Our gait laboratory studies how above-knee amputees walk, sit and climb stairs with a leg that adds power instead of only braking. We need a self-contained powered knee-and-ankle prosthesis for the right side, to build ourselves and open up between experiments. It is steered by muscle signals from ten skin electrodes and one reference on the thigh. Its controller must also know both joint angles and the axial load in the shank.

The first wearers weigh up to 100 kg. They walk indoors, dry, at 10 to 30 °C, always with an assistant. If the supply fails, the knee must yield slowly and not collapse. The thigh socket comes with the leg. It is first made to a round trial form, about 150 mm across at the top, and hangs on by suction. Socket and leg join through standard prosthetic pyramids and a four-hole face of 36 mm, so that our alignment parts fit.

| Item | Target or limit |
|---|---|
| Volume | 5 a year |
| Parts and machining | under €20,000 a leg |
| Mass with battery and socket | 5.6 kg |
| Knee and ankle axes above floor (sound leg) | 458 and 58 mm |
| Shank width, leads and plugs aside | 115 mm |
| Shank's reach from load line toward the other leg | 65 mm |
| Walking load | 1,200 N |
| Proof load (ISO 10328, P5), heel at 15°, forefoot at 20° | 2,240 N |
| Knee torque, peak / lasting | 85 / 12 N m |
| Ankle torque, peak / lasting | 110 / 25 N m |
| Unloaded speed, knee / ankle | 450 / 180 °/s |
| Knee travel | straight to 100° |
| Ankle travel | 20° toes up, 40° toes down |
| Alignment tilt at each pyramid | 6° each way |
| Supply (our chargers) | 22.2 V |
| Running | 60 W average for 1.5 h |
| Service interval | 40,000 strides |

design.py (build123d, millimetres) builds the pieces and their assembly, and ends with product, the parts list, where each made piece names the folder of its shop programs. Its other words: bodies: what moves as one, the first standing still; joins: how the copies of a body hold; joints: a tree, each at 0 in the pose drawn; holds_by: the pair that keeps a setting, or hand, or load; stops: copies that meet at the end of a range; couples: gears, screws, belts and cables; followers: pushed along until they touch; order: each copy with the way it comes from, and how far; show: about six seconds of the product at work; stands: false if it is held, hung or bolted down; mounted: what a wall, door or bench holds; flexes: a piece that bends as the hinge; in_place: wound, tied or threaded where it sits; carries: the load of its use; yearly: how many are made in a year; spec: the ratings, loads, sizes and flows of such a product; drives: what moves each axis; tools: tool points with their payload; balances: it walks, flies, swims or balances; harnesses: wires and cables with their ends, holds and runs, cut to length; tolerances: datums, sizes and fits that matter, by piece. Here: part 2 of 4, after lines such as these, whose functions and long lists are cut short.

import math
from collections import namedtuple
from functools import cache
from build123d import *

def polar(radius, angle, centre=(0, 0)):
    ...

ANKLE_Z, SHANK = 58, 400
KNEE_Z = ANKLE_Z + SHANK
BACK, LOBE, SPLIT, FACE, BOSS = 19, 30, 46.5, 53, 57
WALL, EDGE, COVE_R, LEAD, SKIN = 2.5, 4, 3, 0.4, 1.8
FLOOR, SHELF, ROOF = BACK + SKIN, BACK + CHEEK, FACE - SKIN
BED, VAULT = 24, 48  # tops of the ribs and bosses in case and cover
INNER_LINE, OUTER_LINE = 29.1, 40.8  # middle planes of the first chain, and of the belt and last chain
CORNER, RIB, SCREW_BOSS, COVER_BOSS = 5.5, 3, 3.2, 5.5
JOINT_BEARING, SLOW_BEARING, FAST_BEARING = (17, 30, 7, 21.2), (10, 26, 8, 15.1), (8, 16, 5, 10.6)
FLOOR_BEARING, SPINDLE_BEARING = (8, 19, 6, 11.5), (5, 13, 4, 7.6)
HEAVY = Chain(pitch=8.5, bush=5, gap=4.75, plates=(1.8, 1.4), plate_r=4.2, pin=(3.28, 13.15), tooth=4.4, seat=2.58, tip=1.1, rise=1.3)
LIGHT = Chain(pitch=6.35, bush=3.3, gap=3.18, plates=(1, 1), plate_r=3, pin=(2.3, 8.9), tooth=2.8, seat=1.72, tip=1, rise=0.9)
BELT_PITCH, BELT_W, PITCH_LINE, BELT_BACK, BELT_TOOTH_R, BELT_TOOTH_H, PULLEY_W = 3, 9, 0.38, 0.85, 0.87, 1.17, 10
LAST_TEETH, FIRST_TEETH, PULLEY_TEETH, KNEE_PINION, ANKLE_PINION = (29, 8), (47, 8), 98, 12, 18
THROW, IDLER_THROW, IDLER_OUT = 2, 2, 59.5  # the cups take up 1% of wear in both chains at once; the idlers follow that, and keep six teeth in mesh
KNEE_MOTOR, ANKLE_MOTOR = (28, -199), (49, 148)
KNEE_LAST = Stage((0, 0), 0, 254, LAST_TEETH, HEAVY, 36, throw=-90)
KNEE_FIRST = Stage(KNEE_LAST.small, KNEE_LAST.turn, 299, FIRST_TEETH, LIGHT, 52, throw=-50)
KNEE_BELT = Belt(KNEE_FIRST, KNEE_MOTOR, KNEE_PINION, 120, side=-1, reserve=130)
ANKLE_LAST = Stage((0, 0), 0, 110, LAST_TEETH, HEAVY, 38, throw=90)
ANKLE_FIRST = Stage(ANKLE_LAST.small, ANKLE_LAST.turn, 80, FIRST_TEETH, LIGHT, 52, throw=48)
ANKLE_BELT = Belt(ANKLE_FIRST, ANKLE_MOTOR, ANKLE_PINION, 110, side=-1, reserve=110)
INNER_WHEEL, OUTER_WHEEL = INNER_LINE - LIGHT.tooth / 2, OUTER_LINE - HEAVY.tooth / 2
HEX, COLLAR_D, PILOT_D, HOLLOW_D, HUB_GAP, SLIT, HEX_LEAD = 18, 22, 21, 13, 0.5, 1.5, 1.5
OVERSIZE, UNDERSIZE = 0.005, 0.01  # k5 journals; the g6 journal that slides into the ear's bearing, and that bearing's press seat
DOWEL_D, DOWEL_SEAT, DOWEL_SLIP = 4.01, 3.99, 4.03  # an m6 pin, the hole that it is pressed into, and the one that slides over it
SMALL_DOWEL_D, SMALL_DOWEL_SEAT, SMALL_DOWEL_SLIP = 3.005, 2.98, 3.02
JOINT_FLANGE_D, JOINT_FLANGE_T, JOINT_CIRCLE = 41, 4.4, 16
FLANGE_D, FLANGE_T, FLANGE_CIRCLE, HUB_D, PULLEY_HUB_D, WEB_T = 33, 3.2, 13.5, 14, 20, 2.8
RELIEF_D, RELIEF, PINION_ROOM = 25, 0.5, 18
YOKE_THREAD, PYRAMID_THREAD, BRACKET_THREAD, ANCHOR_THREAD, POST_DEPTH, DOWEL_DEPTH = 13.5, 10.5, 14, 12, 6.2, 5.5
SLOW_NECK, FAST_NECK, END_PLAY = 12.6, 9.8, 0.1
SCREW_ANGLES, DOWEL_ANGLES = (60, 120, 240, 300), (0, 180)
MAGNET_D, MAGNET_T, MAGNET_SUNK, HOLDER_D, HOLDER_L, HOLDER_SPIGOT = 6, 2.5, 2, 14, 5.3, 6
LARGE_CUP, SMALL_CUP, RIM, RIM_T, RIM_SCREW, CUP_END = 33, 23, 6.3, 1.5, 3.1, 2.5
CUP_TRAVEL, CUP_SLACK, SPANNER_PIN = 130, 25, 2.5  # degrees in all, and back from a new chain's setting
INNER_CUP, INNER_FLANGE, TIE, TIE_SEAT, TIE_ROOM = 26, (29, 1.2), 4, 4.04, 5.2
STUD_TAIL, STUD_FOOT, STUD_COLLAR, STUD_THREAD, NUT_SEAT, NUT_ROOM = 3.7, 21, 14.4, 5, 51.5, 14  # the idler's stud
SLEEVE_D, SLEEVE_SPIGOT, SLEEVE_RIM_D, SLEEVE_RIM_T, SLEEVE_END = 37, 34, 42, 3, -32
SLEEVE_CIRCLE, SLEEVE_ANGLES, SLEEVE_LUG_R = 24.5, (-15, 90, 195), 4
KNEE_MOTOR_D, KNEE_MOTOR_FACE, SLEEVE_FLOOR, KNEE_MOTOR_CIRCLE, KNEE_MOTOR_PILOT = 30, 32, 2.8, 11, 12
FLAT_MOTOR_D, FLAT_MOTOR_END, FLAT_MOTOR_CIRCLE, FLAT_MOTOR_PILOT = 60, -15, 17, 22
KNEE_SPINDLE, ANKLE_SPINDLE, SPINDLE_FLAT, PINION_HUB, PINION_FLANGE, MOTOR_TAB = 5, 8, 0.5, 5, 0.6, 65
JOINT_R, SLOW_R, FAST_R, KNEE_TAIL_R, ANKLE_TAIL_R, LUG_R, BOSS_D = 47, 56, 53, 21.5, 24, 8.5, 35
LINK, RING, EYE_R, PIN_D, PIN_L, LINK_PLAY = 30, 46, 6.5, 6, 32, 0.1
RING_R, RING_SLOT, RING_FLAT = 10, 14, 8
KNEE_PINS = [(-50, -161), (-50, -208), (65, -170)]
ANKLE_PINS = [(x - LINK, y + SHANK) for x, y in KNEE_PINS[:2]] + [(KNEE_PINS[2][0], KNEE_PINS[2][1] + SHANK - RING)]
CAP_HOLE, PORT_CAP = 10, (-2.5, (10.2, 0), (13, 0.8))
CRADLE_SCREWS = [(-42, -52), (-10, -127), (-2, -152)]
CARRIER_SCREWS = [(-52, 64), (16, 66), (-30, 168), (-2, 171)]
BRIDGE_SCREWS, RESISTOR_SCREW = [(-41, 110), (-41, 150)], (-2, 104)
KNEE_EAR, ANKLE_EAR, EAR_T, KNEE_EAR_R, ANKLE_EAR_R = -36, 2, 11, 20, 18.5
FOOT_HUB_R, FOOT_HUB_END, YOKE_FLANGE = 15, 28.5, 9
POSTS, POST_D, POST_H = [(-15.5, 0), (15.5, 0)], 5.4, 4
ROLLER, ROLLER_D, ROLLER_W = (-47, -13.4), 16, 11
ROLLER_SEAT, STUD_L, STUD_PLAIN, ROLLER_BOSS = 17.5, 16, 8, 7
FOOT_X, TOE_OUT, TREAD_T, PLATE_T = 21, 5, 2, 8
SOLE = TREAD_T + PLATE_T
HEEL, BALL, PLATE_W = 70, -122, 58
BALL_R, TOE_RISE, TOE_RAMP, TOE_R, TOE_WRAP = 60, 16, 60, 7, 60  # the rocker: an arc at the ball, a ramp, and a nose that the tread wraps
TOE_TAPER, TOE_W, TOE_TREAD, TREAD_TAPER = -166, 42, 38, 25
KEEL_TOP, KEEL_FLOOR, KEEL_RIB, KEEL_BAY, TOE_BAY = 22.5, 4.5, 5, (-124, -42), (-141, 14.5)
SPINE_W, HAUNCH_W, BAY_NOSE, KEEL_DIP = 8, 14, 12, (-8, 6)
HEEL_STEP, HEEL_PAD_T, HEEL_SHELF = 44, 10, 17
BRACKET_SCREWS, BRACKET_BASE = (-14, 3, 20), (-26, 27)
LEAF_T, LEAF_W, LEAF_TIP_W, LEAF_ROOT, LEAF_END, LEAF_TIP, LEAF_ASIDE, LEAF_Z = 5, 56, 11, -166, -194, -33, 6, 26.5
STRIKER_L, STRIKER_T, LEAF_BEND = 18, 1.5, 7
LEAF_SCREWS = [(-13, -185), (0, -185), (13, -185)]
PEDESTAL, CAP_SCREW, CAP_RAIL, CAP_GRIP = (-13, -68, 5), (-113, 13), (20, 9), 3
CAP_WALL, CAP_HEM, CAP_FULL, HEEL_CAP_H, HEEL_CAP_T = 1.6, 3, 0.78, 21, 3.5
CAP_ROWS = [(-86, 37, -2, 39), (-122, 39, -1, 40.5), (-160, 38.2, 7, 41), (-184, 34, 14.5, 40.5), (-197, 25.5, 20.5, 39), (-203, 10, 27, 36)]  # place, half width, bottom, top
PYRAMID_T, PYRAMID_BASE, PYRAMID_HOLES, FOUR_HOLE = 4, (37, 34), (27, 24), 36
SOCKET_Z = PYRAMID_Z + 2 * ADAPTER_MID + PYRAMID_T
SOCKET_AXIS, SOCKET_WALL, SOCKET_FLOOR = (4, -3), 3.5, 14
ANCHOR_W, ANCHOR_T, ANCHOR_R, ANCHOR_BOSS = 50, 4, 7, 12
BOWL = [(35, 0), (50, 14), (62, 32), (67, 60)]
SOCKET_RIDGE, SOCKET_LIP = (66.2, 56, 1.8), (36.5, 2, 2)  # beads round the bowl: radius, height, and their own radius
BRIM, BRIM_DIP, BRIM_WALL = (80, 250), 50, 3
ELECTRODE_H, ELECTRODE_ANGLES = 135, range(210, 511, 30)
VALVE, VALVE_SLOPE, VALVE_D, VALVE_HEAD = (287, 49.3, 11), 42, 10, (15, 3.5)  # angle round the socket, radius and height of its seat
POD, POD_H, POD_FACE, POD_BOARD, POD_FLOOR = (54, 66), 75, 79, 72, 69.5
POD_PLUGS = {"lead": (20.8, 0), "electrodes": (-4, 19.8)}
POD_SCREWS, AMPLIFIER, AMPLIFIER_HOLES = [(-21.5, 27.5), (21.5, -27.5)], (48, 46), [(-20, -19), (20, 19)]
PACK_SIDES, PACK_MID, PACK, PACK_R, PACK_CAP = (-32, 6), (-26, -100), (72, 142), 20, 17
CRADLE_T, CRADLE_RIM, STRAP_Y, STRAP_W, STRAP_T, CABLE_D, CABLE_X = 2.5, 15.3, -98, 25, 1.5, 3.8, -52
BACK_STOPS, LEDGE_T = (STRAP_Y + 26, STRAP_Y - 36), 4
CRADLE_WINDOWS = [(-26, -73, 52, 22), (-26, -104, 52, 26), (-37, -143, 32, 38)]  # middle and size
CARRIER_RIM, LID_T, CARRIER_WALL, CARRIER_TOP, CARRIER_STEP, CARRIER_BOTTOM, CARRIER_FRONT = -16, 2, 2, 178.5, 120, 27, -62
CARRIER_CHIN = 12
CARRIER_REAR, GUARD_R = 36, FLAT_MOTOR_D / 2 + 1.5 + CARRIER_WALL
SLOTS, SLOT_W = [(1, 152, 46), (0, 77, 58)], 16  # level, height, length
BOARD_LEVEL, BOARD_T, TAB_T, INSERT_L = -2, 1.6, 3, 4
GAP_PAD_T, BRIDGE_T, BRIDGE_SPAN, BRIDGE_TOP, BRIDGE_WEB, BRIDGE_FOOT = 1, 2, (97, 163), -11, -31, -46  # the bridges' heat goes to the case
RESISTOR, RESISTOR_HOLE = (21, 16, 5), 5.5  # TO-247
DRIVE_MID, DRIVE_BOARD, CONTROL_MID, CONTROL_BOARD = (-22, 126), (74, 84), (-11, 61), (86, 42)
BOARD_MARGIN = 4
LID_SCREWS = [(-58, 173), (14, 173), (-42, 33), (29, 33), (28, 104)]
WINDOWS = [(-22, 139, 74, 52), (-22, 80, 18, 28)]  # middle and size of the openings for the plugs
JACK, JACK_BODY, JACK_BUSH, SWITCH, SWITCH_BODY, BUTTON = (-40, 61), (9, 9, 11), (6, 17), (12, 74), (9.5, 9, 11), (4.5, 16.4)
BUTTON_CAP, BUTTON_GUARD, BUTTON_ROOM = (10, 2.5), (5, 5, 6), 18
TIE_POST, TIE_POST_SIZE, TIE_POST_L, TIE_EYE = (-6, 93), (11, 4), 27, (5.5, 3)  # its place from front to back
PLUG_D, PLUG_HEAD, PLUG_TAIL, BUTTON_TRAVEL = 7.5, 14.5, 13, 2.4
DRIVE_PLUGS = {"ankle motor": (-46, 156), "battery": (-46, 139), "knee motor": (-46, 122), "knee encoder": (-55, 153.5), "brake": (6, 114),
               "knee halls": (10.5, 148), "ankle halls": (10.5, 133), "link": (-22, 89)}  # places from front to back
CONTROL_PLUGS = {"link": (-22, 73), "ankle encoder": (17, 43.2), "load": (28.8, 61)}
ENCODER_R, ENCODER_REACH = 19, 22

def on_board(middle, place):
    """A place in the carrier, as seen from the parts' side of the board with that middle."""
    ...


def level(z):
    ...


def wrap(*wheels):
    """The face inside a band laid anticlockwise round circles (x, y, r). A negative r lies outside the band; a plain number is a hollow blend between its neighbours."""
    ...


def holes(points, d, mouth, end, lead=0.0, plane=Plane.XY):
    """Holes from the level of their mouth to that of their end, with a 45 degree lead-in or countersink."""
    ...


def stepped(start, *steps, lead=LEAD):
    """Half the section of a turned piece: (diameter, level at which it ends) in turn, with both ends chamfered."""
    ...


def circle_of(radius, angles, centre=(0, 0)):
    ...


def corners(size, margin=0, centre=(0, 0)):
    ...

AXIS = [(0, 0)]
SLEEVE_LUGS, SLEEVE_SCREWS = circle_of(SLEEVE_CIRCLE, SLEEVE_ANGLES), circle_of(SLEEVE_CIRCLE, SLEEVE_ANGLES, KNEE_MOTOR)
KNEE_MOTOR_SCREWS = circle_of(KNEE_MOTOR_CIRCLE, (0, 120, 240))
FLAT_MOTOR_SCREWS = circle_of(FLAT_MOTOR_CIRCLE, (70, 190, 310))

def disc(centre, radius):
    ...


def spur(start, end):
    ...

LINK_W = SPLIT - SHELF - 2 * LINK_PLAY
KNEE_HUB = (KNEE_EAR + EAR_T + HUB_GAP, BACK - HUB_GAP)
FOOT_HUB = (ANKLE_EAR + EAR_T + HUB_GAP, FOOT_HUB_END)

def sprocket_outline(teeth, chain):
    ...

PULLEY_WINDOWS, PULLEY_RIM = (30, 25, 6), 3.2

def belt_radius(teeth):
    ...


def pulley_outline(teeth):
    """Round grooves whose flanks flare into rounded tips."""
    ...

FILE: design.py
def make_pulley():
    """Dished; it goes on over the small sprocket, and the shaft's flange lies in the dish."""
    with BuildPart() as pulley:
        with BuildSketch():
            add(pulley_outline(PULLEY_TEETH))
        extrude(amount=PULLEY_W)
        holes(AXIS, 2 * (belt_radius(PULLEY_TEETH) - PULLEY_RIM), PULLEY_W, WEB_T)
        holes(circle_of(PULLEY_WINDOWS[0], range(30, 360, 360 // PULLEY_WINDOWS[2])), PULLEY_WINDOWS[1], WEB_T, 0)
        holes(AXIS, PULLEY_HUB_D, WEB_T, 0, LEAD)
        holes(circle_of(FLANGE_CIRCLE, SCREW_ANGLES), 3.4, WEB_T, 0)
        holes(circle_of(FLANGE_CIRCLE, DOWEL_ANGLES[:1]), SMALL_DOWEL_SLIP, WEB_T, 0)
    return pulley.part


PINION_SCREW, PINION_ANGLES = PULLEY_W + PINION_HUB / 2, (0, 90)  # the first of the two set screws bears on the spindle's flat


def pinion_hub(teeth):
    return round(2 * belt_radius(teeth) + 4)


def make_pinion(teeth, bore):
    with BuildPart() as wheel:
        with BuildSketch():
            add(pulley_outline(teeth))
        extrude(amount=PULLEY_W)
        for start, length in ((-PINION_FLANGE, PINION_FLANGE), (PULLEY_W, PINION_HUB)):
            revolve(stepped(start, (pinion_hub(teeth), start + length), lead=0.2))
        holes(AXIS, bore + 0.02, -PINION_FLANGE, PULLEY_W + PINION_HUB)
        for angle in PINION_ANGLES:
            holes([(0, PINION_SCREW)], 3, 15, 0, plane=Plane.YZ.rotated((0, 0, angle)))
    return wheel.part


PULLEY_BACK = OUTER_LINE - PULLEY_W / 2
INNER_END = (BED - FLOOR_BEARING[2], (FLOOR_BEARING[0] + OVERSIZE, BED))
SLOW_STEPS = (*INNER_END, (11, INNER_WHEEL - 0.5), (HUB_D - 0.02, INNER_WHEEL + LIGHT.tooth), (FLANGE_D, INNER_WHEEL + LIGHT.tooth + FLANGE_T),
              (SLOW_NECK, VAULT), (SLOW_BEARING[0] + OVERSIZE, VAULT + SLOW_BEARING[2]))
FAST_STEPS = (*INNER_END, (FAST_NECK, PULLEY_BACK), (PULLEY_HUB_D - 0.02, PULLEY_BACK + WEB_T),
              (FLANGE_D, PULLEY_BACK + WEB_T + FLANGE_T), (FAST_NECK, VAULT), (FAST_BEARING[0] + OVERSIZE, VAULT + FAST_BEARING[2]))


def lay_shaft(steps, teeth, chain, wheel, flange, dowels):
    with BuildPart() as shaft:
        revolve(stepped(*steps))
        with BuildSketch(level(wheel)):
            add(sprocket_outline(teeth, chain))
        extrude(amount=chain.tooth)
        holes(AXIS, TIE_ROOM, steps[0], steps[-1][1])
        holes(circle_of(FLANGE_CIRCLE, SCREW_ANGLES), 3, flange, flange + FLANGE_T)
        holes(circle_of(FLANGE_CIRCLE, dowels), SMALL_DOWEL_SEAT, flange, flange + FLANGE_T)
    return shaft.part


SLOW_SHAFT = (SLOW_STEPS, LAST_TEETH[1], HEAVY, OUTER_WHEEL, INNER_WHEEL + LIGHT.tooth, DOWEL_ANGLES)
FAST_SHAFT = (FAST_STEPS, FIRST_TEETH[1], LIGHT, INNER_WHEEL, PULLEY_BACK + WEB_T, DOWEL_ANGLES[:1])


def make_slow_shaft():
    return lay_shaft(*SLOW_SHAFT)


def make_fast_shaft():
    return lay_shaft(*FAST_SHAFT)


def joint_steps(ear):
    bore, _, width, _ = JOINT_BEARING
    return (ear + EAR_T - width, (bore - UNDERSIZE, ear + EAR_T), (COLLAR_D, OUTER_WHEEL - JOINT_FLANGE_T),
            (JOINT_FLANGE_D, OUTER_WHEEL), (PILOT_D - 0.02, VAULT), (bore + OVERSIZE, VAULT + width))


def joint_shaft(ear, hub):
    with BuildPart() as shaft:
        revolve(stepped(*joint_steps(ear)))
        with BuildSketch(level(ear + EAR_T)):
            Circle(COLLAR_D)
            RegularPolygon((HEX - 0.03) / 2, 6, major_radius=False, mode=Mode.SUBTRACT)
        extrude(amount=hub[1] - ear - EAR_T, mode=Mode.SUBTRACT)
        holes(AXIS, HOLLOW_D, VAULT + JOINT_BEARING[2], ear)
        holes(circle_of(JOINT_CIRCLE, SCREW_ANGLES), 4, OUTER_WHEEL, OUTER_WHEEL - JOINT_FLANGE_T)
        holes(circle_of(JOINT_CIRCLE, DOWEL_ANGLES), DOWEL_SEAT, OUTER_WHEEL, OUTER_WHEEL - JOINT_FLANGE_T)
    return shaft.part


def make_knee_shaft():
    return joint_shaft(KNEE_EAR, KNEE_HUB)


def make_ankle_shaft():
    return joint_shaft(ANKLE_EAR, FOOT_HUB)


HOLDER_STEPS = (-HOLDER_L, (HOLDER_D, 0), (HOLLOW_D - 0.05, HOLDER_SPIGOT))


def make_magnet_holder():
    """Keeps the encoder's magnet off the steel shaft, which would short its field"""
    with BuildPart() as holder:
        revolve(stepped(*HOLDER_STEPS))
        holes(AXIS, MAGNET_D + 0.1, -HOLDER_L, MAGNET_SUNK - HOLDER_L)
    return holder.part


SEAT = (-THROW, 0)
INNER_CUP_STEPS = (0, INNER_FLANGE, (INNER_CUP - 0.03, FLOOR_BEARING[2] + CUP_END))


def cup_steps(d, bearing):
    return 0, (d - 0.03, FACE - VAULT), (d + 2 * RIM, FACE - VAULT + RIM_T), (d, bearing[2] + CUP_END)


def cup_seat(bearing):
    """The bearing's seat, off centre, and on its axis the hexagon for the tie bar."""
    holes([SEAT], bearing[1], 0, bearing[2] + END_PLAY, 0.3)
    holes([SEAT], bearing[3] + 3, 0, bearing[2] + RELIEF)
    extrude(Face(Wire.make_polygon(circle_of(TIE_SEAT / math.sqrt(3), range(0, 360, 60), SEAT))), amount=bearing[2] + CUP_END, mode=Mode.SUBTRACT)


def spanner_holes(d):
    return circle_of(d / 2 + RIM_SCREW, (90, 270))


def eccentric(d, bearing):
    """A closed bearing cup in the cover; a pin spanner turns it to tension the chain."""
    with BuildPart() as cup:
        revolve(stepped(*cup_steps(d, bearing)))
        with BuildSketch(level(FACE - VAULT)):
            for middle in (0, 180):
                SlotArc(Edge.make_three_point_arc(*circle_of(d / 2 + RIM_SCREW, (middle - CUP_TRAVEL / 2, middle, middle + CUP_TRAVEL / 2))), 3.3)
        extrude(amount=RIM_T, mode=Mode.SUBTRACT)
        holes(spanner_holes(d), SPANNER_PIN, FACE - VAULT, FACE - VAULT + RIM_T)
        cup_seat(bearing)
    return cup.part


def make_large_eccentric():
    return eccentric(LARGE_CUP, SLOW_BEARING)


def make_small_eccentric():
    return eccentric(SMALL_CUP, FAST_BEARING)


def make_inner_eccentric():
    """Lies in the case's floor, where the shaft keeps it. So small a throw locks itself under the chain's pull"""
    with BuildPart() as cup:
        revolve(stepped(*INNER_CUP_STEPS))
        cup_seat(FLOOR_BEARING)
    return cup.part


TIE_START = BED - FLOOR_BEARING[2] - CUP_END


def tie_length(bearing):
    return VAULT + bearing[2] + CUP_END - TIE_START


def make_tie_bar(bearing):
    with BuildPart() as bar:
        with BuildSketch():
            RegularPolygon(TIE / 2, 6, major_radius=False)
        extrude(amount=tie_length(bearing))
    return bar.part


IDLER_SEAT = (-IDLER_THROW, 0)
IDLER_STEPS = (PULLEY_BACK, (FAST_BEARING[0] - 0.03, PULLEY_BACK + PULLEY_W), (FAST_BEARING[3] - 0.6, PULLEY_BACK + PULLEY_W + RELIEF))
STUD_END = NUT_SEAT + 4.5


def make_idler_stud():
    """Stands in the case's floor while the belt is laid. A screwdriver turns it to tension the belt, and the nut locks it to the cover"""
    with BuildPart() as stud:
        revolve(stepped(STUD_FOOT, (STUD_TAIL, IDLER_STEPS[-1][1]), (STUD_COLLAR, VAULT), (STUD_THREAD, STUD_END)))
        for start, (d, end) in zip((PULLEY_BACK, PULLEY_BACK + PULLEY_W), IDLER_STEPS[1:]):
            extrude(level(start) * disc(IDLER_SEAT, d / 2), amount=end - start)
        with BuildSketch(level(STUD_END)):
            Rectangle(STUD_COLLAR, SLIT)
        extrude(amount=-SLIT, mode=Mode.SUBTRACT)
    return stud.part


SLEEVE_STEPS = (SLEEVE_END, (SLEEVE_D, BACK - SLEEVE_RIM_T), (SLEEVE_SPIGOT - 0.03, KNEE_MOTOR_FACE + SLEEVE_FLOOR))


def sleeve_flange():
    return wrap(*[circle for lug in SLEEVE_LUGS for circle in ((*lug, SLEEVE_LUG_R), (0, 0, SLEEVE_RIM_D / 2))])


def make_motor_sleeve():
    with BuildPart() as sleeve:
        revolve(stepped(*SLEEVE_STEPS))
        with BuildSketch(level(BACK)):
            add(sleeve_flange())
        extrude(amount=-SLEEVE_RIM_T)
        holes(SLEEVE_LUGS, 3.4, BACK, BACK - SLEEVE_RIM_T)
        holes(AXIS, KNEE_MOTOR_D + 0.1, SLEEVE_END, KNEE_MOTOR_FACE, LEAD)
        holes(AXIS, KNEE_MOTOR_PILOT, KNEE_MOTOR_FACE, KNEE_MOTOR_FACE + SLEEVE_FLOOR)
        holes(KNEE_MOTOR_SCREWS, 3.4, KNEE_MOTOR_FACE + SLEEVE_FLOOR, KNEE_MOTOR_FACE, 1.66)
    return sleeve.part


def make_chain(stage):
    kind, pins = stage.chain, stage.pins
    links = [wrap((*a, kind.plate_r), 4, (*b, kind.plate_r), 4) for a, b in zip(pins, pins[1:] + pins[:1])]
    with BuildPart() as chain:
        for row, plate in enumerate(kind.plates):
            inside = kind.gap / 2 + row * kind.plates[0]
            with BuildSketch(level(inside), level(-inside - plate)):
                add(links[row::2])
            extrude(amount=plate)
        for d, length in ((kind.bush, kind.gap), kind.pin):
            with BuildSketch(level(-length / 2)):
                with Locations(*pins):
                    Circle(d / 2)
            extrude(amount=length)
    return chain.part


def make_belt(stage):
    band = lambda out: wrap(*[(x, y, r + out) for x, y, r in stage.wheels])
    with BuildPart() as belt:
        with BuildSketch(level(-BELT_W / 2)):
            add(band(BELT_BACK))
            add(band(-PITCH_LINE), mode=Mode.SUBTRACT)
            with Locations(*[polar(BELT_TOOTH_R - BELT_TOOTH_H - PITCH_LINE, angle, pin) for pin, angle in stage.pins]):
                Circle(BELT_TOOTH_R)
        extrude(amount=BELT_W)
    return belt.part


def make_knee_motor():
    with BuildPart() as motor:
        revolve(stepped(SLEEVE_END - 11, (KNEE_MOTOR_D - 2, SLEEVE_END), (KNEE_MOTOR_D, KNEE_MOTOR_FACE), (KNEE_MOTOR_PILOT - 0.03, KNEE_MOTOR_FACE + 2)))
        holes(AXIS, KNEE_SPINDLE + 0.06, KNEE_MOTOR_FACE + 2, SLEEVE_END)
        holes(AXIS, 16.4, KNEE_MOTOR_FACE - 9, SLEEVE_END + 9)
        holes(KNEE_MOTOR_SCREWS, 3, KNEE_MOTOR_FACE, KNEE_MOTOR_FACE - 7)
    return motor.part


def spindle_flat(d, start, end):
    with Locations((d / 2 - SPINDLE_FLAT, 0, start)):
        Box(d, d, end - start, align=(Align.MIN, Align.CENTER, Align.MIN), mode=Mode.SUBTRACT)


def make_knee_rotor():
    with BuildPart() as rotor:
        revolve(stepped(SLEEVE_END + 1, (KNEE_SPINDLE, SLEEVE_END + 9.1), (16, KNEE_MOTOR_FACE - 9.1), (KNEE_SPINDLE, ROOF - 1), (KNEE_SPINDLE - UNDERSIZE, KNEE_MOTOR_FACE + 23)))
        spindle_flat(KNEE_SPINDLE, KNEE_MOTOR_FACE + 12, KNEE_MOTOR_FACE + 18)
    return rotor.part


def make_ankle_motor():
    """Flange, winding and the tab that its leads leave from."""
    with BuildPart() as motor:
        revolve(stepped(FLAT_MOTOR_END + 4, (51, BACK - 9), (FLAT_MOTOR_D, BACK), (FLAT_MOTOR_PILOT - 0.03, BACK + 4)))
        with BuildSketch(level(BACK - 9)):
            with PolarLocations(FLAT_MOTOR_D / 2, 1, MOTOR_TAB):
                Rectangle(10, 20)
        extrude(amount=8)
        holes(AXIS, ANKLE_SPINDLE + 0.06, BACK + 4, FLAT_MOTOR_END)
        holes(FLAT_MOTOR_SCREWS, 4, BACK, BACK - 7.5)
    return motor.part


def make_ankle_rotor():
    with BuildPart() as rotor:
        revolve(stepped(FLAT_MOTOR_END, (FLAT_MOTOR_D, BACK - 10)))
        holes(AXIS, 52, BACK, FLAT_MOTOR_END + 3.9)
        revolve(stepped(FLAT_MOTOR_END + 1, (ANKLE_SPINDLE, SPLIT)))
        spindle_flat(ANKLE_SPINDLE, SHELF + 3, SPLIT)
    return rotor.part


# ---------------------------------------------------------------- foot
BALL_CENTRE, HEEL_CENTRE = (BALL, BALL_R), (0, HEEL - PLATE_W / 2)
RAMP_START = polar(BALL_R, -90 - TOE_RISE, BALL_CENTRE)
TOE_CENTRE = polar(TOE_R, 90 - TOE_RISE, polar(TOE_RAMP, 180 - TOE_RISE, RAMP_START))
PLATE_SCREWS = [polar(y, 90 + TOE_OUT) for y in BRACKET_SCREWS]


def sole_outline(inset=0):
    half, tip = PLATE_W / 2, (TOE_W / 2 - 6, TOE_CENTRE[0] - TOE_R + 7)
    return wrap((*HEEL_CENTRE, half - inset), (20 - half, TOE_TAPER, 20 - inset), (-tip[0], tip[1], 6 - inset), (*tip, 6 - inset), (half - 20, TOE_TAPER, 20 - inset))


def keel_side():
    """From the toe's nose along the rocker to the shelf over the heel pad, and back along the ribs to the leaf's seat."""
    nose, shelf = TOE_CENTRE[0] - TOE_R + TREAD_T, TREAD_T + HEEL_PAD_T
    return wrap((nose, LEAF_Z, 0), (*TOE_CENTRE, TOE_R - TREAD_T), (*BALL_CENTRE, BALL_R - TREAD_T), (HEEL_STEP - 12, TREAD_T, 0), (HEEL_STEP, TREAD_T, -HEEL_PAD_T), (HEEL + 1, shelf, 0),
                (HEEL + 1, HEEL_SHELF, 0), (BRACKET_SCREWS[2], HEEL_SHELF + 40, -40), (BRACKET_SCREWS[0], KEEL_TOP - 20, 20), (LEAF_ROOT + 9, KEEL_TOP + 10, -10), (LEAF_ROOT, LEAF_Z, 0))


def keel_dip():
    """The inner rib dips under the ankle's case."""
    front, rear = ((y, SOLE + JOINT_R, JOINT_R) for y in KEEL_DIP)
    return wrap((*polar(JOINT_R - 12, -140, front), 12), front, rear, (*polar(JOINT_R - 12, -40, rear), 12))


def keel_bays():
    """Outlines and floors. Behind the pedestal of the toes-up stop the outer rib runs on past the bracket as a spine, and the inner one widens as it dips."""
    r, (x, y, pedestal) = CORNER, PEDESTAL
    side, spine, haunch = (PLATE_W / 2 - width for width in (KEEL_RIB, SPINE_W, HAUNCH_W))
    bay = lambda front, rear, *waist: wrap((BAY_NOSE - side, front + BAY_NOSE, BAY_NOSE), (side - BAY_NOSE, front + BAY_NOSE, BAY_NOSE), (side - 20, y - r, 20), *waist, (haunch - r, rear - r, r),
                                           (r - spine, rear - r, r), (r - spine, y + pedestal + r, r), (x, y, -pedestal), (BAY_NOSE - side, y - 2 * BAY_NOSE, BAY_NOSE))
    return [(bay(TOE_BAY[0], KEEL_BAY[1]), TOE_BAY[1]), (bay(KEEL_BAY[0], BRACKET_BASE[1] + 1.5, (haunch + 20, KEEL_BAY[1], -20)), SOLE), (bay(*KEEL_BAY), KEEL_FLOOR)]


def make_foot_plate():
    """A channel with the toe's rocker, the leaf's seat and both stops.

    Its ribs are pressed with 130 MPa in a long stride, 200 at the stop and 300 under the forefoot's proof load; its sole is pulled with 100, 135 and 250.
    """
    with BuildPart() as plate:
        with BuildSketch(Plane.YZ):
            add(keel_side())
        extrude(amount=PLATE_W, both=True)
        extrude(sole_outline(), amount=LEAF_Z, mode=Mode.INTERSECT)
        for outline, floor in keel_bays():
            extrude(level(floor) * outline, amount=LEAF_Z, mode=Mode.SUBTRACT)
        with BuildSketch(Plane.YZ.offset(PLATE_W / 2)):
            add(keel_dip())
        extrude(amount=-HAUNCH_W - CORNER, mode=Mode.SUBTRACT)
        holes(PLATE_SCREWS, 6.6, TREAD_T, SOLE, 3.42)
        holes(LEAF_SCREWS, 6, LEAF_Z, 0)
        for side in (-1, 1):
            holes([CAP_SCREW], 3, side * PLATE_W / 2, side * (PLATE_W / 2 - KEEL_RIB - 1), plane=Plane.YZ)
    return plate.part


def screw_slot():
    return wrap((*PLATE_SCREWS[0], 7), (*PLATE_SCREWS[2], 7))  # leaves the screws free


def make_tread():
    """Runs from under the heel pad over the rocker and round the toe."""
    half, (y, z) = PLATE_W / 2, RAMP_START
    tip = lambda radius: (*polar(1, 180 - TOE_WRAP, polar(radius, -90 - TOE_WRAP, TOE_CENTRE)), 0)
    with BuildPart() as tread:
        with BuildSketch(Plane.YZ):
            add(wrap(tip(TOE_R), (*TOE_CENTRE, TOE_R), (*BALL_CENTRE, BALL_R), (HEEL, 0, 0), (HEEL, TREAD_T, 0), (*BALL_CENTRE, TREAD_T - BALL_R),
                     (*TOE_CENTRE, TREAD_T - TOE_R), tip(TOE_R - TREAD_T)))
        extrude(amount=PLATE_W, both=True)
        extrude(wrap((*HEEL_CENTRE, half), (0, -250, half)), amount=LEAF_Z, mode=Mode.INTERSECT)
        with BuildSketch(Plane((0, y, z), (1, 0, 0), (0, *polar(1, 90 - TOE_RISE)))):
            for side in (-1, 1):
                Polygon(*[(side * half, TREAD_TAPER - TOE_RAMP), (side * TOE_TREAD / 2, 1 - TOE_RAMP), (side * TOE_TREAD / 2, -2 * TOE_RAMP), (side * PLATE_W, -2 * TOE_RAMP)][::side], align=None)
        extrude(amount=TOE_R, both=True, mode=Mode.SUBTRACT)
        extrude(screw_slot(), amount=TREAD_T, mode=Mode.SUBTRACT)
    return tread.part


def make_heel_pad():
    """Microcellular urethane of 0.45 g/cm3; it gives 4 mm under 1200 N."""
    with BuildPart() as pad:
        with BuildSketch():
            add(disc(HEEL_CENTRE, PLATE_W / 2))
            with Locations((0, HEEL_STEP)):
                Rectangle(2 * PLATE_W, PLATE_W, align=(Align.CENTER, Align.MAX), mode=Mode.SUBTRACT)
        extrude(amount=HEEL_PAD_T)
    return pad.part


def leaf_edge(side, stock=0):
    """The corner at the root, and the round at the tip."""
    return [(side * (LEAF_W / 2 + stock), LEAF_ROOT, 0), (LEAF_ASIDE + side * (LEAF_TIP_W / 2 - 3 + stock), LEAF_TIP - 3, 3)][::side]


def leaf_outline(stock=0):
    return wrap((LEAF_SCREWS[0][0], LEAF_END + 7, 7), (LEAF_SCREWS[2][0], LEAF_END + 7, 7), *leaf_edge(1, stock), *leaf_edge(-1, stock))


def make_leaf_spring():
    with BuildPart() as leaf:
        with BuildSketch():
            add(leaf_outline())
        extrude(amount=LEAF_T)
        holes(LEAF_SCREWS, 6.6, LEAF_T, 0)
    return leaf.part


def make_striker():
    """Bonded to the leaf's tip; the roller runs on it"""
    with BuildPart() as plate:
        with BuildSketch():
            RectangleRounded(LEAF_TIP_W, STRIKER_L, 2)
        extrude(amount=STRIKER_T)
    return plate.part


def cap_sections(rows, wall):
    """Full ovals across the foot."""
    bulge = lambda v: math.copysign(abs(v) ** CAP_FULL, v)
    ovals = [[((half - wall) * bulge(c), y, (low + high) / 2 + ((high - low) / 2 - wall) * bulge(s)) for c, s in circle_of(1, range(-90, 270, 45))]
             for y, half, low, high in rows]
    return [Face(Wire([Edge.make_spline([Vector(p) for p in oval], periodic=True, parameters=list(range(9)))])) for oval in ovals]


def make_toe_cap():
    """Only a cover: its hem follows the rocker, clear of the floor. Two rails flank the keel."""
    with BuildPart() as cap:
        loft(cap_sections(CAP_ROWS, 0))
        with BuildPart(mode=Mode.SUBTRACT):
            loft(cap_sections([(y + CAP_WALL, *rest) for y, *rest in CAP_ROWS], CAP_WALL))
            extrude(sole_outline(-0.4), amount=LEAF_Z + 0.4)
            with BuildSketch(Plane.YZ.offset(PLATE_W / 2), Plane.YZ.offset(-PLATE_W)):
                with Locations(CAP_SCREW):
                    RectangleRounded(*CAP_RAIL, 2)
            extrude(amount=PLATE_W / 2, mode=Mode.SUBTRACT)
        with BuildSketch(Plane.YZ):
            add(wrap((0, CAP_HEM, 0), (*BALL_CENTRE, CAP_HEM - BALL_R), (*polar(2 * TOE_RAMP, 180 - TOE_RISE, polar(CAP_HEM, 90, RAMP_START)), 0), (-250, -10, 0), (0, -10, 0)))
        extrude(amount=PLATE_W, both=True, mode=Mode.SUBTRACT)
        holes([CAP_SCREW], 3.4, -PLATE_W, PLATE_W, plane=Plane.YZ)
        for side in (-1, 1):
            holes([CAP_SCREW], 6.5, side * PLATE_W, side * (PLATE_W / 2 + CAP_GRIP), plane=Plane.YZ)
    return cap.part


def make_heel_cap():
    half, hem = PLATE_W / 2, TREAD_T + HEEL_PAD_T
    with BuildPart() as cap:
        with BuildSketch(Plane.XZ) as section:
            Polygon((half + 0.2, hem), (half + HEEL_CAP_T, hem), (half + HEEL_CAP_T, HEEL_CAP_H), (half - 1.5, HEEL_CAP_H), (half - 1.5, HEEL_SHELF), (half + 0.2, HEEL_SHELF), align=None)
            fillet(section.vertices().group_by(Axis.Y)[-1], 1.2)
        revolve(revolution_arc=180)
    return cap.part


def make_pad(size):
    with BuildPart() as pad:
        with BuildSketch():
            RectangleRounded(*size[:2], 1)
        extrude(amount=size[2])
    return pad.part


def make_roller_stud():
    with BuildPart() as stud:
        revolve(stepped(-STUD_L, (6, 0), (11, 1), (8, ROLLER_W), (11, ROLLER_W + 1.2)))
        hex_socket(3, ROLLER_W + 1.2, 3)
    return stud.part


def make_roller():
    with BuildPart() as roller:
        revolve(stepped(0.6, (ROLLER_D, ROLLER_W + 0.6)))
        revolve(stepped(0, (11.2, 1.05), (8.06, ROLLER_W - 0.05), (11.2, ROLLER_W + 1), lead=0), mode=Mode.SUBTRACT)
    return roller.part


# ---------------------------------------------------------------- battery, carrier and boards
PACK_FRONT, PACK_REAR, PACK_BOTTOM, PACK_TOP = (PACK_MID[k] + way * PACK[k] / 2 for k in (0, 1) for way in (-1, 1))

def make_battery():
    middle = sum(PACK_SIDES) / 2
    with BuildPart() as pack:
        with BuildSketch(level(PACK_SIDES[0])):
            with Locations(PACK_MID):
                RectangleRounded(*PACK, PACK_R)
        extrude(amount=PACK_SIDES[1] - PACK_SIDES[0])
        fillet(pack.edges().filter_by(Plane.XY), 2.5)
        for y, way in ((PACK_TOP - PACK_R, 1), (PACK_BOTTOM + PACK_R, -1)):  # finger dishes in both front corners
            holes(AXIS, 27, PACK_R + 1, PACK_R - 5, plane=Plane((PACK_FRONT + PACK_R, y, middle), z_dir=(*polar(1, way * 115), 0)))
        for y, way in ((PACK_TOP - PACK_CAP, 1), (PACK_BOTTOM + PACK_CAP, -1)):  # seams of the end caps
            with BuildSketch(Plane((PACK_MID[0], y, middle), (1, 0, 0), (0, way, 0))):
                Rectangle(2 * PACK[0], PACK[0])
                RectangleRounded(PACK[0] - 2, PACK_SIDES[1] - PACK_SIDES[0] - 1.2, 2, mode=Mode.SUBTRACT)
            extrude(amount=0.8, mode=Mode.SUBTRACT)
        holes([(PACK_MID[0], PACK_TOP - PACK_CAP / 2)], 6, PACK_SIDES[0], PACK_SIDES[0] + 9.5)  # for the charger's 5.5 x 2.1 plug
        with BuildSketch(Plane((PACK_FRONT + PACK_R + 8, PACK_TOP - 1, middle), z_dir=(0, 1, 0))):  # on-off button
            Circle(2.5)
        extrude(amount=7)
    return pack.part


def make_cradle():
    plate, low = PACK_SIDES[1], PACK_BOTTOM - LEDGE_T + 8
    outline = lambda inset: wrap((PACK_FRONT + 8, PACK_TOP + 2, 8 - inset), (PACK_FRONT + 8, low, 8 - inset), (-10, low, 8 - inset),
                                 (PACK_REAR - 8, PACK_BOTTOM + 20, 8 - inset), (PACK_REAR - 8, PACK_TOP - 16, 8 - inset), (-30, PACK_TOP + 2, -10 - inset))
    with BuildPart() as cradle:
        with BuildSketch(level(plate)):
            add(outline(0))
            for x, y, width, height in CRADLE_WINDOWS:
                with Locations((x, y)):
                    RectangleRounded(width, height, 6, mode=Mode.SUBTRACT)
        extrude(amount=CRADLE_RIM - plate)
        with BuildSketch(level(plate + CRADLE_T)):
            add(outline(2))
        extrude(amount=CRADLE_RIM, mode=Mode.SUBTRACT)
        with BuildSketch(level(plate)):
            with Locations(*CRADLE_SCREWS):
                Circle(5.5)
        extrude(amount=BACK - plate)
        with BuildSketch(level(plate + CRADLE_T)):  # ledge and back stop for the pack
            with Locations((PACK_MID[0], PACK_BOTTOM - LEDGE_T / 2)):
                Rectangle(30, LEDGE_T)
            with Locations(*[(PACK_REAR + 1.5, y) for y in BACK_STOPS]):
                Rectangle(3, 20)
        extrude(amount=-24)
        with BuildSketch(level(plate)):
            with Locations(*[(PACK_REAR, y) for y in BACK_STOPS]):
                Rectangle(6, 20)
        extrude(amount=2 * CRADLE_T)
        holes(CRADLE_SCREWS, 7, plate, BACK - TAB_T)
        holes(CRADLE_SCREWS, 3.4, plate, BACK)
    return cradle.part


CABLE_LEVEL = PACK_SIDES[0] - STRAP_T - CABLE_D / 2 - 0.6


def make_strap():
    """Round pack and cradle; its flap closes over the signal cable. Drawn upright, in the leg's own x and y."""
    middle, size = ((PACK_SIDES[0] + CRADLE_RIM) / 2, PACK_MID[0]), (CRADLE_RIM - PACK_SIDES[0], PACK[0])
    with BuildPart() as strap:
        with BuildSketch(level(-STRAP_W / 2)):
            with Locations(middle):
                RectangleRounded(size[0] + 2 * STRAP_T, size[1] + 2 * STRAP_T, STRAP_T)
            flap = PACK_SIDES[0] - STRAP_T
            add(wrap((flap, PACK_REAR - 12, STRAP_T), (flap - 13.5, CABLE_X + 14, -12), (CABLE_LEVEL, CABLE_X, CABLE_D / 2 + 2), (flap + 1, PACK_FRONT + 1, STRAP_T)))
            with Locations(middle):
                Rectangle(*size, mode=Mode.SUBTRACT)
            with Locations((CABLE_LEVEL, CABLE_X)):
                Circle(CABLE_D / 2, mode=Mode.SUBTRACT)
        extrude(amount=STRAP_W)
    return strap.part


def carrier_outline(inset=0):
    front = CARRIER_FRONT
    return wrap((front + 3, CARRIER_TOP - 6, 6 - inset), (front, CARRIER_STEP + 3, 3 - inset), (front - 1, CARRIER_STEP - 1.5, -1 - inset), (front + 4, 47, 4 - inset),
                (front + 19, CARRIER_BOTTOM + 5, 5 - inset), (CARRIER_REAR - 7, CARRIER_BOTTOM + 7, 7 - inset), (CARRIER_REAR + 12, 100, -12 - inset), (*ANKLE_MOTOR, GUARD_R - inset),
                10 + inset, (18, CARRIER_TOP - 6, 6 - inset))


DRIVE_SCREWS, CONTROL_SCREWS = corners(DRIVE_BOARD, BOARD_MARGIN, DRIVE_MID), corners(CONTROL_BOARD, BOARD_MARGIN, CONTROL_MID)


def make_carrier():
    limit = carrier_outline(1)
    posts = lambda points: [spur(p, tuple(limit.outer_wire().closest_points((*p, 0))[0])[:2]) & limit for p in points]
    with BuildPart() as carrier:
        with BuildSketch(level(CARRIER_RIM)):
            add(carrier_outline())
            add(carrier_outline(CARRIER_WALL), mode=Mode.SUBTRACT)
        extrude(amount=BACK - CARRIER_RIM)
        with BuildSketch(level(CARRIER_RIM)):  # keeps fingers and leads off the turning rotor
            with Locations(ANKLE_MOTOR):
                Circle(GUARD_R)
                Circle(GUARD_R - CARRIER_WALL, mode=Mode.SUBTRACT)
        extrude(amount=BOARD_LEVEL - CARRIER_RIM)
        for points, start, height in ((LID_SCREWS, CARRIER_RIM, 9), (DRIVE_SCREWS + CONTROL_SCREWS, BOARD_LEVEL, 17), (CARRIER_SCREWS, BACK - TAB_T, TAB_T)):
            with BuildSketch(level(start)):
                add(posts(points))
            extrude(amount=height)
        with BuildSketch(level(BACK)):  # a floor where it overhangs the case
            add(carrier_outline() & wrap((CARRIER_SCREWS[1][0], 0, 0), (60, 0, 0), (60, CARRIER_STEP - 8, 0), (CARRIER_SCREWS[1][0] + 12, CARRIER_STEP - 8, 0)))
        extrude(amount=-1.5)
        with BuildSketch(Plane.YZ):  # the lower corner is rounded toward the case
            with Locations((CARRIER_BOTTOM, BACK)):
                Rectangle(2 * CARRIER_CHIN, 2 * CARRIER_CHIN)
                with Locations((CARRIER_CHIN, -CARRIER_CHIN)):
                    Circle(CARRIER_CHIN, mode=Mode.SUBTRACT)
        extrude(amount=-CARRIER_FRONT, both=True, mode=Mode.SUBTRACT)
        with BuildSketch(Plane.YZ.offset(CARRIER_FRONT + CARRIER_WALL)):
            for z, y, length in SLOTS:
                with Locations((y, z)):
                    SlotOverall(length, SLOT_W)
        extrude(amount=-10, mode=Mode.SUBTRACT)
        with BuildSketch(Plane.YZ.offset(CARRIER_REAR - CARRIER_WALL - 1)):  # the load ring's lead comes in behind, the encoder's below
            with Locations((CONTROL_PLUGS["load"][1], -4)):
                SlotOverall(25, SLOT_W)
        extrude(amount=10, mode=Mode.SUBTRACT)
        with BuildSketch(Plane.XZ.offset(-CARRIER_BOTTOM)):
            with Locations((6, BOARD_LEVEL)):
                RectangleRounded(26, 11, 3)
        extrude(amount=-CARRIER_WALL, mode=Mode.SUBTRACT)
        with BuildSketch(level(YOKE_FLANGE - 1.5)):  # notches for the ankle yoke and the motor's tab
            with Locations((-14, CARRIER_BOTTOM)):
                Rectangle(57, 8)
            with Locations(ANKLE_MOTOR), PolarLocations(FLAT_MOTOR_D / 2, 1, MOTOR_TAB):
                Rectangle(12, 23)
        extrude(amount=BACK, mode=Mode.SUBTRACT)
        holes(LID_SCREWS, 4, CARRIER_RIM, CARRIER_RIM + 9)
        holes(DRIVE_SCREWS + CONTROL_SCREWS, 4, BOARD_LEVEL, BOARD_LEVEL + 17)
        holes(CARRIER_SCREWS, 3.4, BACK, BACK - TAB_T)
    return carrier.part


def make_carrier_lid():
    with BuildPart() as lid:
        with BuildSketch(level(CARRIER_RIM - LID_T)):
            add(carrier_outline())
            with Locations((-30, CARRIER_BOTTOM)):
                RectangleRounded(24, 16, 2)
            for x, y, width, height in WINDOWS:
                with Locations((x, y)):
                    RectangleRounded(width, height, 4, mode=Mode.SUBTRACT)
        extrude(amount=LID_T)
        with BuildSketch(level(CARRIER_RIM)):  # lip that shields the ankle encoder
            with Locations((-30, CARRIER_BOTTOM - 4.25)):
                RectangleRounded(24, 7.5, 2)
        extrude(amount=8)
        with BuildSketch(level(CARRIER_RIM - LID_T)):  # ribs that keep knocks off the stop button
            with Locations(SWITCH), GridLocations(BUTTON_ROOM + BUTTON_GUARD[0], 0, 2, 1):
                RectangleRounded(*BUTTON_GUARD[:2], 2)
        extrude(amount=-BUTTON_GUARD[2])
        with BuildSketch(level(CARRIER_RIM - LID_T)):  # the battery's lead is tied to the eye of this post, which takes a pull off its plug
            with Locations(TIE_POST):
                RectangleRounded(*TIE_POST_SIZE, 1.5)
        extrude(amount=-TIE_POST_L)
        fillet(lid.edges(Select.LAST).group_by(Axis.Z)[-1], 2)
        with BuildSketch(Plane.XZ.offset(-TIE_POST[1])):
            with Locations((TIE_POST[0], CARRIER_RIM - LID_T - TIE_POST_L + 1.5 * TIE_EYE[1])):
                RectangleRounded(*TIE_EYE, 0.5)
        extrude(amount=TIE_POST_SIZE[1], both=True, mode=Mode.SUBTRACT)
        for points, d in ((LID_SCREWS, 3.4), ([JACK], JACK_BUSH[0] + 1), ([SWITCH], BUTTON_CAP[0] + 1.5)):
            holes(points, d, CARRIER_RIM, CARRIER_RIM - LID_T)
    return lid.part


def board(size, screws, d, pegs=()):
    with BuildPart() as card:
        with BuildSketch():
            RectangleRounded(*size, 2)
        extrude(amount=BOARD_T)
        holes(screws, d, 0, BOARD_T)
        if pegs:
            holes(pegs, 3, 0, BOARD_T)
    return card.part


def make_drive_board():
    pegs = {"battery": [(3.2, -6.2), (3.2, 6.2)], "knee motor": [(-8, -3.2), (8, -3.2)], "brake": [(-4.3, 0)]}  # of the headers
    places = {name: on_board(DRIVE_MID, DRIVE_PLUGS[name]) for name in pegs}
    return board(DRIVE_BOARD, corners(DRIVE_BOARD, BOARD_MARGIN), 3.2, [(places[name][0] + x, places[name][1] + y) for name in pegs for x, y in pegs[name]])


def make_heat_bridge():
    """Lies under both rows of transistors, on a gap pad, and is screwed to the case"""
    t, top = BRIDGE_T, BOARD_LEVEL + GAP_PAD_T
    upper, lower = (BRIDGE_WEB + t, top + 2 * t), (BRIDGE_WEB - 2 * t, BACK - 2 * t)
    with BuildPart() as bridge:
        with BuildSketch(Plane.XZ.offset(-BRIDGE_SPAN[1])):
            add(wrap((BRIDGE_TOP, top, 0), (BRIDGE_TOP, top + t, 0), (*upper, -t), (*lower, 2 * t), (BRIDGE_FOOT, BACK, 0), (BRIDGE_FOOT, BACK - t, 0), (*lower, -t), (*upper, 2 * t)))
        extrude(amount=BRIDGE_SPAN[1] - BRIDGE_SPAN[0])
        holes(BRIDGE_SCREWS, 3.4, BACK, BACK - t)
    return bridge.part


def make_control_board():
    return board(CONTROL_BOARD, corners(CONTROL_BOARD, BOARD_MARGIN), 3.2)


def make_amplifier_board():
    return board(AMPLIFIER, AMPLIFIER_HOLES, 2.7)


def encoder_outline():
    return wrap((ENCODER_R - 6, 0, 6), (5, ENCODER_REACH - 4, 4), (-5, ENCODER_REACH - 4, 4), (6 - ENCODER_R, 0, 6), (0, -4, 8))


def make_encoder_board():
    with BuildPart() as card:
        with BuildSketch():
            add(encoder_outline())
        extrude(amount=BOARD_T)
        holes(POSTS, 2.7, 0, BOARD_T)
    return card.part


# ---------------------------------------------------------------- socket
SOCKET_SLANT = math.degrees(math.atan2(BRIM[0] - BOWL[-1][0], BRIM[1] - BOWL[-1][1]))
POD_PLANE = Plane((0, 0, POD_H), (0, -1, 0), (-1, 0, 0))
SOCKET_SCREWS = corners((FOUR_HOLE, FOUR_HOLE), centre=(-SOCKET_AXIS[0], -SOCKET_AXIS[1]))


def socket_radius(height):
    return BOWL[-1][0] + (height - BOWL[-1][1]) * math.tan(math.radians(SOCKET_SLANT))


def electrode_places():
    """On the socket's skin, with z pointing out."""
    return [Rot(0, 0, a) * Pos(socket_radius(ELECTRODE_H), 0, ELECTRODE_H) * Rot(0, 90 + SOCKET_SLANT, 0) for a in ELECTRODE_ANGLES]


VALVE_PLACE = Rot(0, 0, VALVE[0]) * Pos(VALVE[1], 0, VALVE[2]) * Rot(0, 90 + VALVE_SLOPE, 0)


def socket_section(bowl, brim):
    with BuildSketch(Plane.XZ, mode=Mode.PRIVATE) as half:
        with BuildLine():
            Spline(*bowl, tangents=(polar(1, 35), polar(1, 90 - SOCKET_SLANT)))
            Polyline(bowl[-1], brim, (0, brim[1]), (0, bowl[0][1]), bowl[0])
        make_face()
    return half.sketch


def make_socket():
    """Held on by suction: the thigh seals the wall and drives the air out through the valve. 9 kPa carries twice the leg's weight."""
    # the inside takes the shape of each wearer's cast, with a seat for the ischium; here it is round
    outside = socket_section(BOWL, BRIM)
    inside = socket_section([(BOWL[0][0] + 6, SOCKET_FLOOR)] + [(r - SOCKET_WALL, h) for r, h in BOWL[2:]], (BRIM[0] - BRIM_WALL, BRIM[1]))
    with BuildPart() as socket:
        revolve(outside)
        with BuildSketch(Plane.XZ):
            for radius, height, bead in (SOCKET_RIDGE, SOCKET_LIP):
                with Locations((radius, height)):
                    Circle(bead)
                with Locations((radius / 2, height)):
                    Rectangle(radius, 2 * bead)
        revolve()
        with BuildSketch(POD_PLANE.offset(POD_FACE)):
            RectangleRounded(*POD, 5)
        extrude(amount=-28)
        with BuildSketch(Plane(VALVE_PLACE)):
            Circle(VALVE_HEAD[0] / 2 + 1)
        extrude(amount=-SOCKET_WALL)
        revolve(inside, mode=Mode.SUBTRACT)
        holes(AXIS, VALVE_D + 0.2, 0, -3 * SOCKET_WALL, plane=Plane(VALVE_PLACE))
        with BuildSketch(Plane.XZ):  # the brim is high on the hip's side and low at the groin
            with Locations((BRIM[0] - 20, BRIM[1] - BRIM_DIP + 260)):
                Circle(260)
        extrude(amount=2 * BRIM[0], both=True, mode=Mode.SUBTRACT)
        fillet(socket.edges().filter_by(lambda edge: edge.bounding_box().min.Z > ELECTRODE_H), 1.2)
        with BuildSketch(POD_PLANE.offset(POD_FLOOR)):
            RectangleRounded(POD[0] - 4, POD[1] - 4, 3)
            with Locations(*[(x + math.copysign(2, x), y + math.copysign(2, y)) for x, y in POD_SCREWS]):
                RectangleRounded(11, 11, 3.5, mode=Mode.SUBTRACT)
        extrude(amount=POD_FACE - POD_FLOOR, mode=Mode.SUBTRACT)
        with BuildSketch(POD_PLANE.offset(POD_BOARD)):  # ways out for the leads
            with Locations((POD[0] / 2, POD_PLUGS["lead"][1])):
                Rectangle(8, 11)
            with Locations((POD_PLUGS["electrodes"][0], POD[1] / 2)):
                Rectangle(18, 8)
        extrude(amount=POD_FACE - POD_BOARD, mode=Mode.SUBTRACT)
        with BuildSketch(POD_PLANE.offset(POD_FLOOR)):
            with Locations(*AMPLIFIER_HOLES):
                Circle(3.5)
        extrude(amount=POD_BOARD - POD_FLOOR)
        holes(POD_SCREWS, 3.5, POD_FACE, POD_FACE - 6, plane=POD_PLANE)
        holes(AMPLIFIER_HOLES, 3.5, POD_BOARD, POD_BOARD - 6, plane=POD_PLANE)
        holes(SOCKET_SCREWS, ANCHOR_BOSS + 0.6, 0, SOCKET_FLOOR)
        with BuildSketch(level(SOCKET_FLOOR - ANCHOR_T)):
            with Locations((-SOCKET_AXIS[0], -SOCKET_AXIS[1])):
                RectangleRounded(ANCHOR_W + 0.6, ANCHOR_W + 0.6, ANCHOR_R)
        extrude(amount=ANCHOR_T, mode=Mode.SUBTRACT)
        for place in electrode_places():
            holes(AXIS, 4.2, 1, -SOCKET_WALL, plane=Plane(place))
            holes(AXIS, 13, 1 - SOCKET_WALL, -SOCKET_WALL - 2, plane=Plane(place))
    return socket.part


def make_anchor():
    """Bedded in the socket's floor. Its bosses meet the pyramid, so that the screws clamp metal to metal"""
    screws = corners((FOUR_HOLE, FOUR_HOLE))
    with BuildPart() as anchor:
        with BuildSketch():
            RectangleRounded(ANCHOR_W, ANCHOR_W, ANCHOR_R)
        extrude(amount=ANCHOR_T)
        with BuildSketch():
            with Locations(*screws):
                Circle(ANCHOR_BOSS / 2)
        extrude(amount=SOCKET_FLOOR)
        holes(screws, 6, SOCKET_FLOOR, SOCKET_FLOOR - ANCHOR_THREAD)
    return anchor.part


def make_pod_lid():
    with BuildPart() as lid:
        with BuildSketch():
            RectangleRounded(*POD, 5)
        extrude(amount=LID_T)
        chamfer(lid.edges().group_by(Axis.Z)[-1], 0.8)
        holes(POD_SCREWS, 2.9, 0, LID_T)
    return lid.part


def make_valve():
    """Lets air out, and in while its button is pressed."""
    with BuildPart() as valve:
        revolve(stepped(-SOCKET_WALL - 2, (VALVE_D, 0), VALVE_HEAD))
        revolve(stepped(0, (5, VALVE_HEAD[1] + 1)))
        holes(circle_of(3.6, range(0, 360, 90)), 1.2, VALVE_HEAD[1], -SOCKET_WALL - 2)
    return valve.part


def make_electrode():
    with BuildPart() as electrode:
        with BuildSketch(Plane.XZ):
            with BuildLine():
                Polyline((0, -7), (0, 1), (2, 1), (2, 1 - SOCKET_WALL), (6, 1 - SOCKET_WALL), (6, -4.2))
                RadiusArc((6, -4.2), (0, -7), 8)
            make_face()
        revolve()
    return electrode.part


# ---------------------------------------------------------------- standard parts
def hex_socket(across, top, depth):
    extrude(level(top) * Face(Wire.make_polygon(circle_of(across / math.sqrt(3), range(0, 360, 60)))), amount=depth, dir=(0, 0, -1), mode=Mode.SUBTRACT)


@cache
def make_screw(kind, d, length):
    head, height, key = {"cap": {3: (5.5, 3, 2.5), 4: (7, 4, 3), 5: (8.5, 5, 4)},
                         "button": {2.5: (4.7, 1.4, 1.5), 3: (5.7, 1.65, 2), 4: (7.6, 2.2, 2.5), 6: (10.5, 3.3, 4)},
                         "sunk": {3: (6.72, 0, 2), 4: (8.96, 0, 2.5), 6: (13.44, 0, 4)},
                         "set": {3: (3, 0, 1.5), 4: (4, 0, 2), 8: (8, 0, 4)}}[kind][d]
    r, rim = d / 2, head / 2
    top = {"cap": [(r, 0), (rim, 0), (rim, 0.9 * height), (0.9 * rim, height)],
           "button": [(r, 0), (rim, 0), (rim, 0.15 * height), (0.9 * rim, 0.4 * height), (0.68 * rim, 0.75 * height), (0.46 * rim, height)],
           "sunk": [(r, r - rim), (rim, 0)], "set": [(r, 0)]}[kind]
    with BuildPart() as screw:
        with BuildSketch(Plane.XZ):
            Polygon((0, -length), (0.8 * r, -length), (r, 0.2 * r - length), *top, (0, height), align=None)
        revolve()
        hex_socket(key, height, 0.5 * d)
    return screw.part


@cache
def make_round(d, length, bore=0, lead=0.0):
    """Pins, bushes, magnets and bearing rings."""
    with BuildPart() as piece:
        revolve(stepped(0, (d, length), lead=lead))
        if bore:
            holes(AXIS, bore, 0, length)
    return piece.part


def make_bearing(bore, outside, width, inner):
    return make_round(inner, width, bore), make_round(outside, width, inner + 0.4, 0.3)


def make_thin_nut():
    with BuildPart() as nut:
        with BuildSketch():
            RegularPolygon(4, 6, major_radius=False)
        extrude(amount=2.5)
        revolve(stepped(0, (9.3, 2.5), lead=0.6), mode=Mode.INTERSECT)
        holes(AXIS, STUD_THREAD, 0, 2.5)
    return nut.part


def make_port_cap():
    with BuildPart() as cap:
        revolve(stepped(*PORT_CAP))
    return cap.part


def make_insert(d):
    with BuildPart() as insert:
        revolve(stepped(-INSERT_L, (d + 1, 0), lead=0))
        holes(AXIS, d, 0, -INSERT_L)
    return insert.part


JACK_PIN = (-14, (3.2, -11.5), (2.5, -10), (3.5, 0))  # 3.5 mm four-pole jack, IEC 60603-11


def make_signal_socket():
    with BuildPart() as socket:
        with BuildSketch(level(-JACK_BUSH[1])):
            Rectangle(*JACK_BODY[:2])
        extrude(amount=JACK_BODY[2])
        revolve(stepped(-JACK_BUSH[1], (JACK_BUSH[0], 0)))
        revolve(stepped(-14.5, (3.6, -11.4), (2.6, -10.1), (3.55, 0), lead=0), mode=Mode.SUBTRACT)  # the contact spring falls in behind the pin's tip
    return socket.part


def make_signal_plug():
    with BuildPart() as plug:
        revolve(stepped(*JACK_PIN, (PLUG_D, PLUG_HEAD), lead=0.8))
        with Locations(Location((0, 0, PLUG_HEAD - PLUG_D / 2), (-90, 0, 0))):
            Cone(PLUG_D / 2 - 0.3, CABLE_D / 2 + 0.5, PLUG_TAIL, align=(Align.CENTER, Align.CENTER, Align.MIN))
    return plug.part


def make_stop_switch():
    with BuildPart() as switch:
        with BuildSketch():
            Rectangle(*SWITCH_BODY[:2])
        extrude(amount=SWITCH_BODY[2])
        holes(AXIS, BUTTON[0] + 0.1, SWITCH_BODY[2], 3)
    return switch.part


def make_stop_button():
    with BuildPart() as button:
        revolve(stepped(3 + BUTTON_TRAVEL, (BUTTON[0], BUTTON[1] - BUTTON_CAP[1]), (BUTTON_CAP[0], BUTTON[1])))
    return button.part


def make_resistor():
    with BuildPart() as resistor:
        with BuildSketch():
            RectangleRounded(*RESISTOR[:2], 0.8)
        extrude(amount=RESISTOR[2])
        holes([(RESISTOR_HOLE - RESISTOR[0] / 2, 0)], 3.6, 0, RESISTOR[2])
    return resistor.part


def make_gauge():
    with BuildPart() as gauge:
        with BuildSketch():
            Rectangle(14, RING_FLAT - 1)
        extrude(amount=0.4)
    return gauge.part


# ---------------------------------------------------------------- places
KNEE, ANKLE = Pos(0, 0, KNEE_Z) * Plane.YZ.location, Pos(0, 0, ANKLE_Z) * Plane.YZ.location
FOOT, SOCKET = Pos(FOOT_X, 0, 0) * Rot(0, 0, -TOE_OUT), Pos(*SOCKET_AXIS, SOCKET_Z)
POD_PLACE, OVER = SOCKET * POD_PLANE.location, Rot(180, 0, 0)
UNITS = [(KNEE, KNEE_LAST, KNEE_FIRST, KNEE_EAR), (ANKLE, ANKLE_LAST, ANKLE_FIRST, ANKLE_EAR)]


def at(frame, point, z, turn=0):
    return frame * Location((*point, z), (0, 0, turn))


def each(frame, points, z, over=False):
    return [at(frame, p, z) * (OVER if over else Location()) for p in points]


def both(knee_points, ankle_points, z, over=False):
    return each(KNEE, knee_points, z, over) + each(ANKLE, ankle_points, z, over)


def facing_out(frame, point, z):
    return at(frame, point, z) * Rot(0, 180, 0)


SLOW = [at(frame, last.small, 0, last.turn) for frame, last, _, _ in UNITS]
FAST = [at(frame, first.small, 0, first.turn) for frame, _, first, _ in UNITS]
ROTORS = [at(KNEE, KNEE_MOTOR, 0, KNEE_BELT.turn), at(ANKLE, ANKLE_MOTOR, 0, ANKLE_BELT.turn)]
PINIONS = [ROTORS[0] * Pos(0, 0, PULLEY_BACK), ROTORS[1] * Pos(0, 0, PULLEY_BACK + PULLEY_W) * OVER]
PINION_SCREWS = [place * Rot(0, 0, angle) * Pos(d / 2 - flat + 5, 0, PINION_SCREW) * Rot(0, 90, 0)
                 for place, d in zip(PINIONS, (KNEE_SPINDLE, ANKLE_SPINDLE)) for angle, flat in zip(PINION_ANGLES, (SPINDLE_FLAT, 0))]
SLEEVE = at(KNEE, KNEE_MOTOR, 0)
STUDS = [at(frame, belt.stud, 0, belt.stud_turn) for frame, belt in ((KNEE, KNEE_BELT), (ANKLE, ANKLE_BELT))]
IDLERS = [stud * Pos(*IDLER_SEAT) for stud in STUDS]
CUPS = [at(frame, stage.cup, 0, stage.cup_turn) for frame, last, first, _ in UNITS for stage in (last, first)]
JOINT_BEARINGS = [frame * Pos(0, 0, z) for frame, _, _, ear in UNITS for z in (ear + EAR_T - JOINT_BEARING[2], VAULT)]
BEARINGS = {"Slow": [shaft * Pos(0, 0, VAULT) for shaft in SLOW], "Fast": [shaft * Pos(0, 0, VAULT) for shaft in FAST],
            "Floor": [shaft * Pos(0, 0, INNER_END[0]) for pair in zip(SLOW, FAST) for shaft in pair],
            "Idler": [idler * Pos(0, 0, z) for idler in IDLERS for z in (OUTER_LINE, PULLEY_BACK)]}
LINKS = each(ANKLE, ANKLE_PINS[:2], SHELF + LINK_PLAY)
RING_PLACE = at(KNEE, (KNEE_PINS[2][0], KNEE_PINS[2][1] - RING / 2), SHELF + LINK_PLAY)
GAUGE_PLACE = RING_PLACE * Pos(RING_R, 0, LINK_W / 2) * Rot(0, 90, 0)
ENCODERS = [at(KNEE, (0, 0), KNEE_EAR - POST_H - BOARD_T, 180), at(ANKLE, (0, 0), ANKLE_EAR - POST_H - BOARD_T)]
HOLDERS, ROLLER_PLACE = JOINT_BEARINGS[::2], at(ANKLE, ROLLER, ROLLER_SEAT)
TOE_SCREWS = [at(FOOT * Plane.YZ.location, CAP_SCREW, 0) * turn * Pos(0, 0, PLATE_W / 2 + CAP_GRIP) for turn in (Location(), OVER)]
RESISTOR_MID = (RESISTOR_SCREW[0] + RESISTOR[0] / 2 - RESISTOR_HOLE, RESISTOR_SCREW[1])
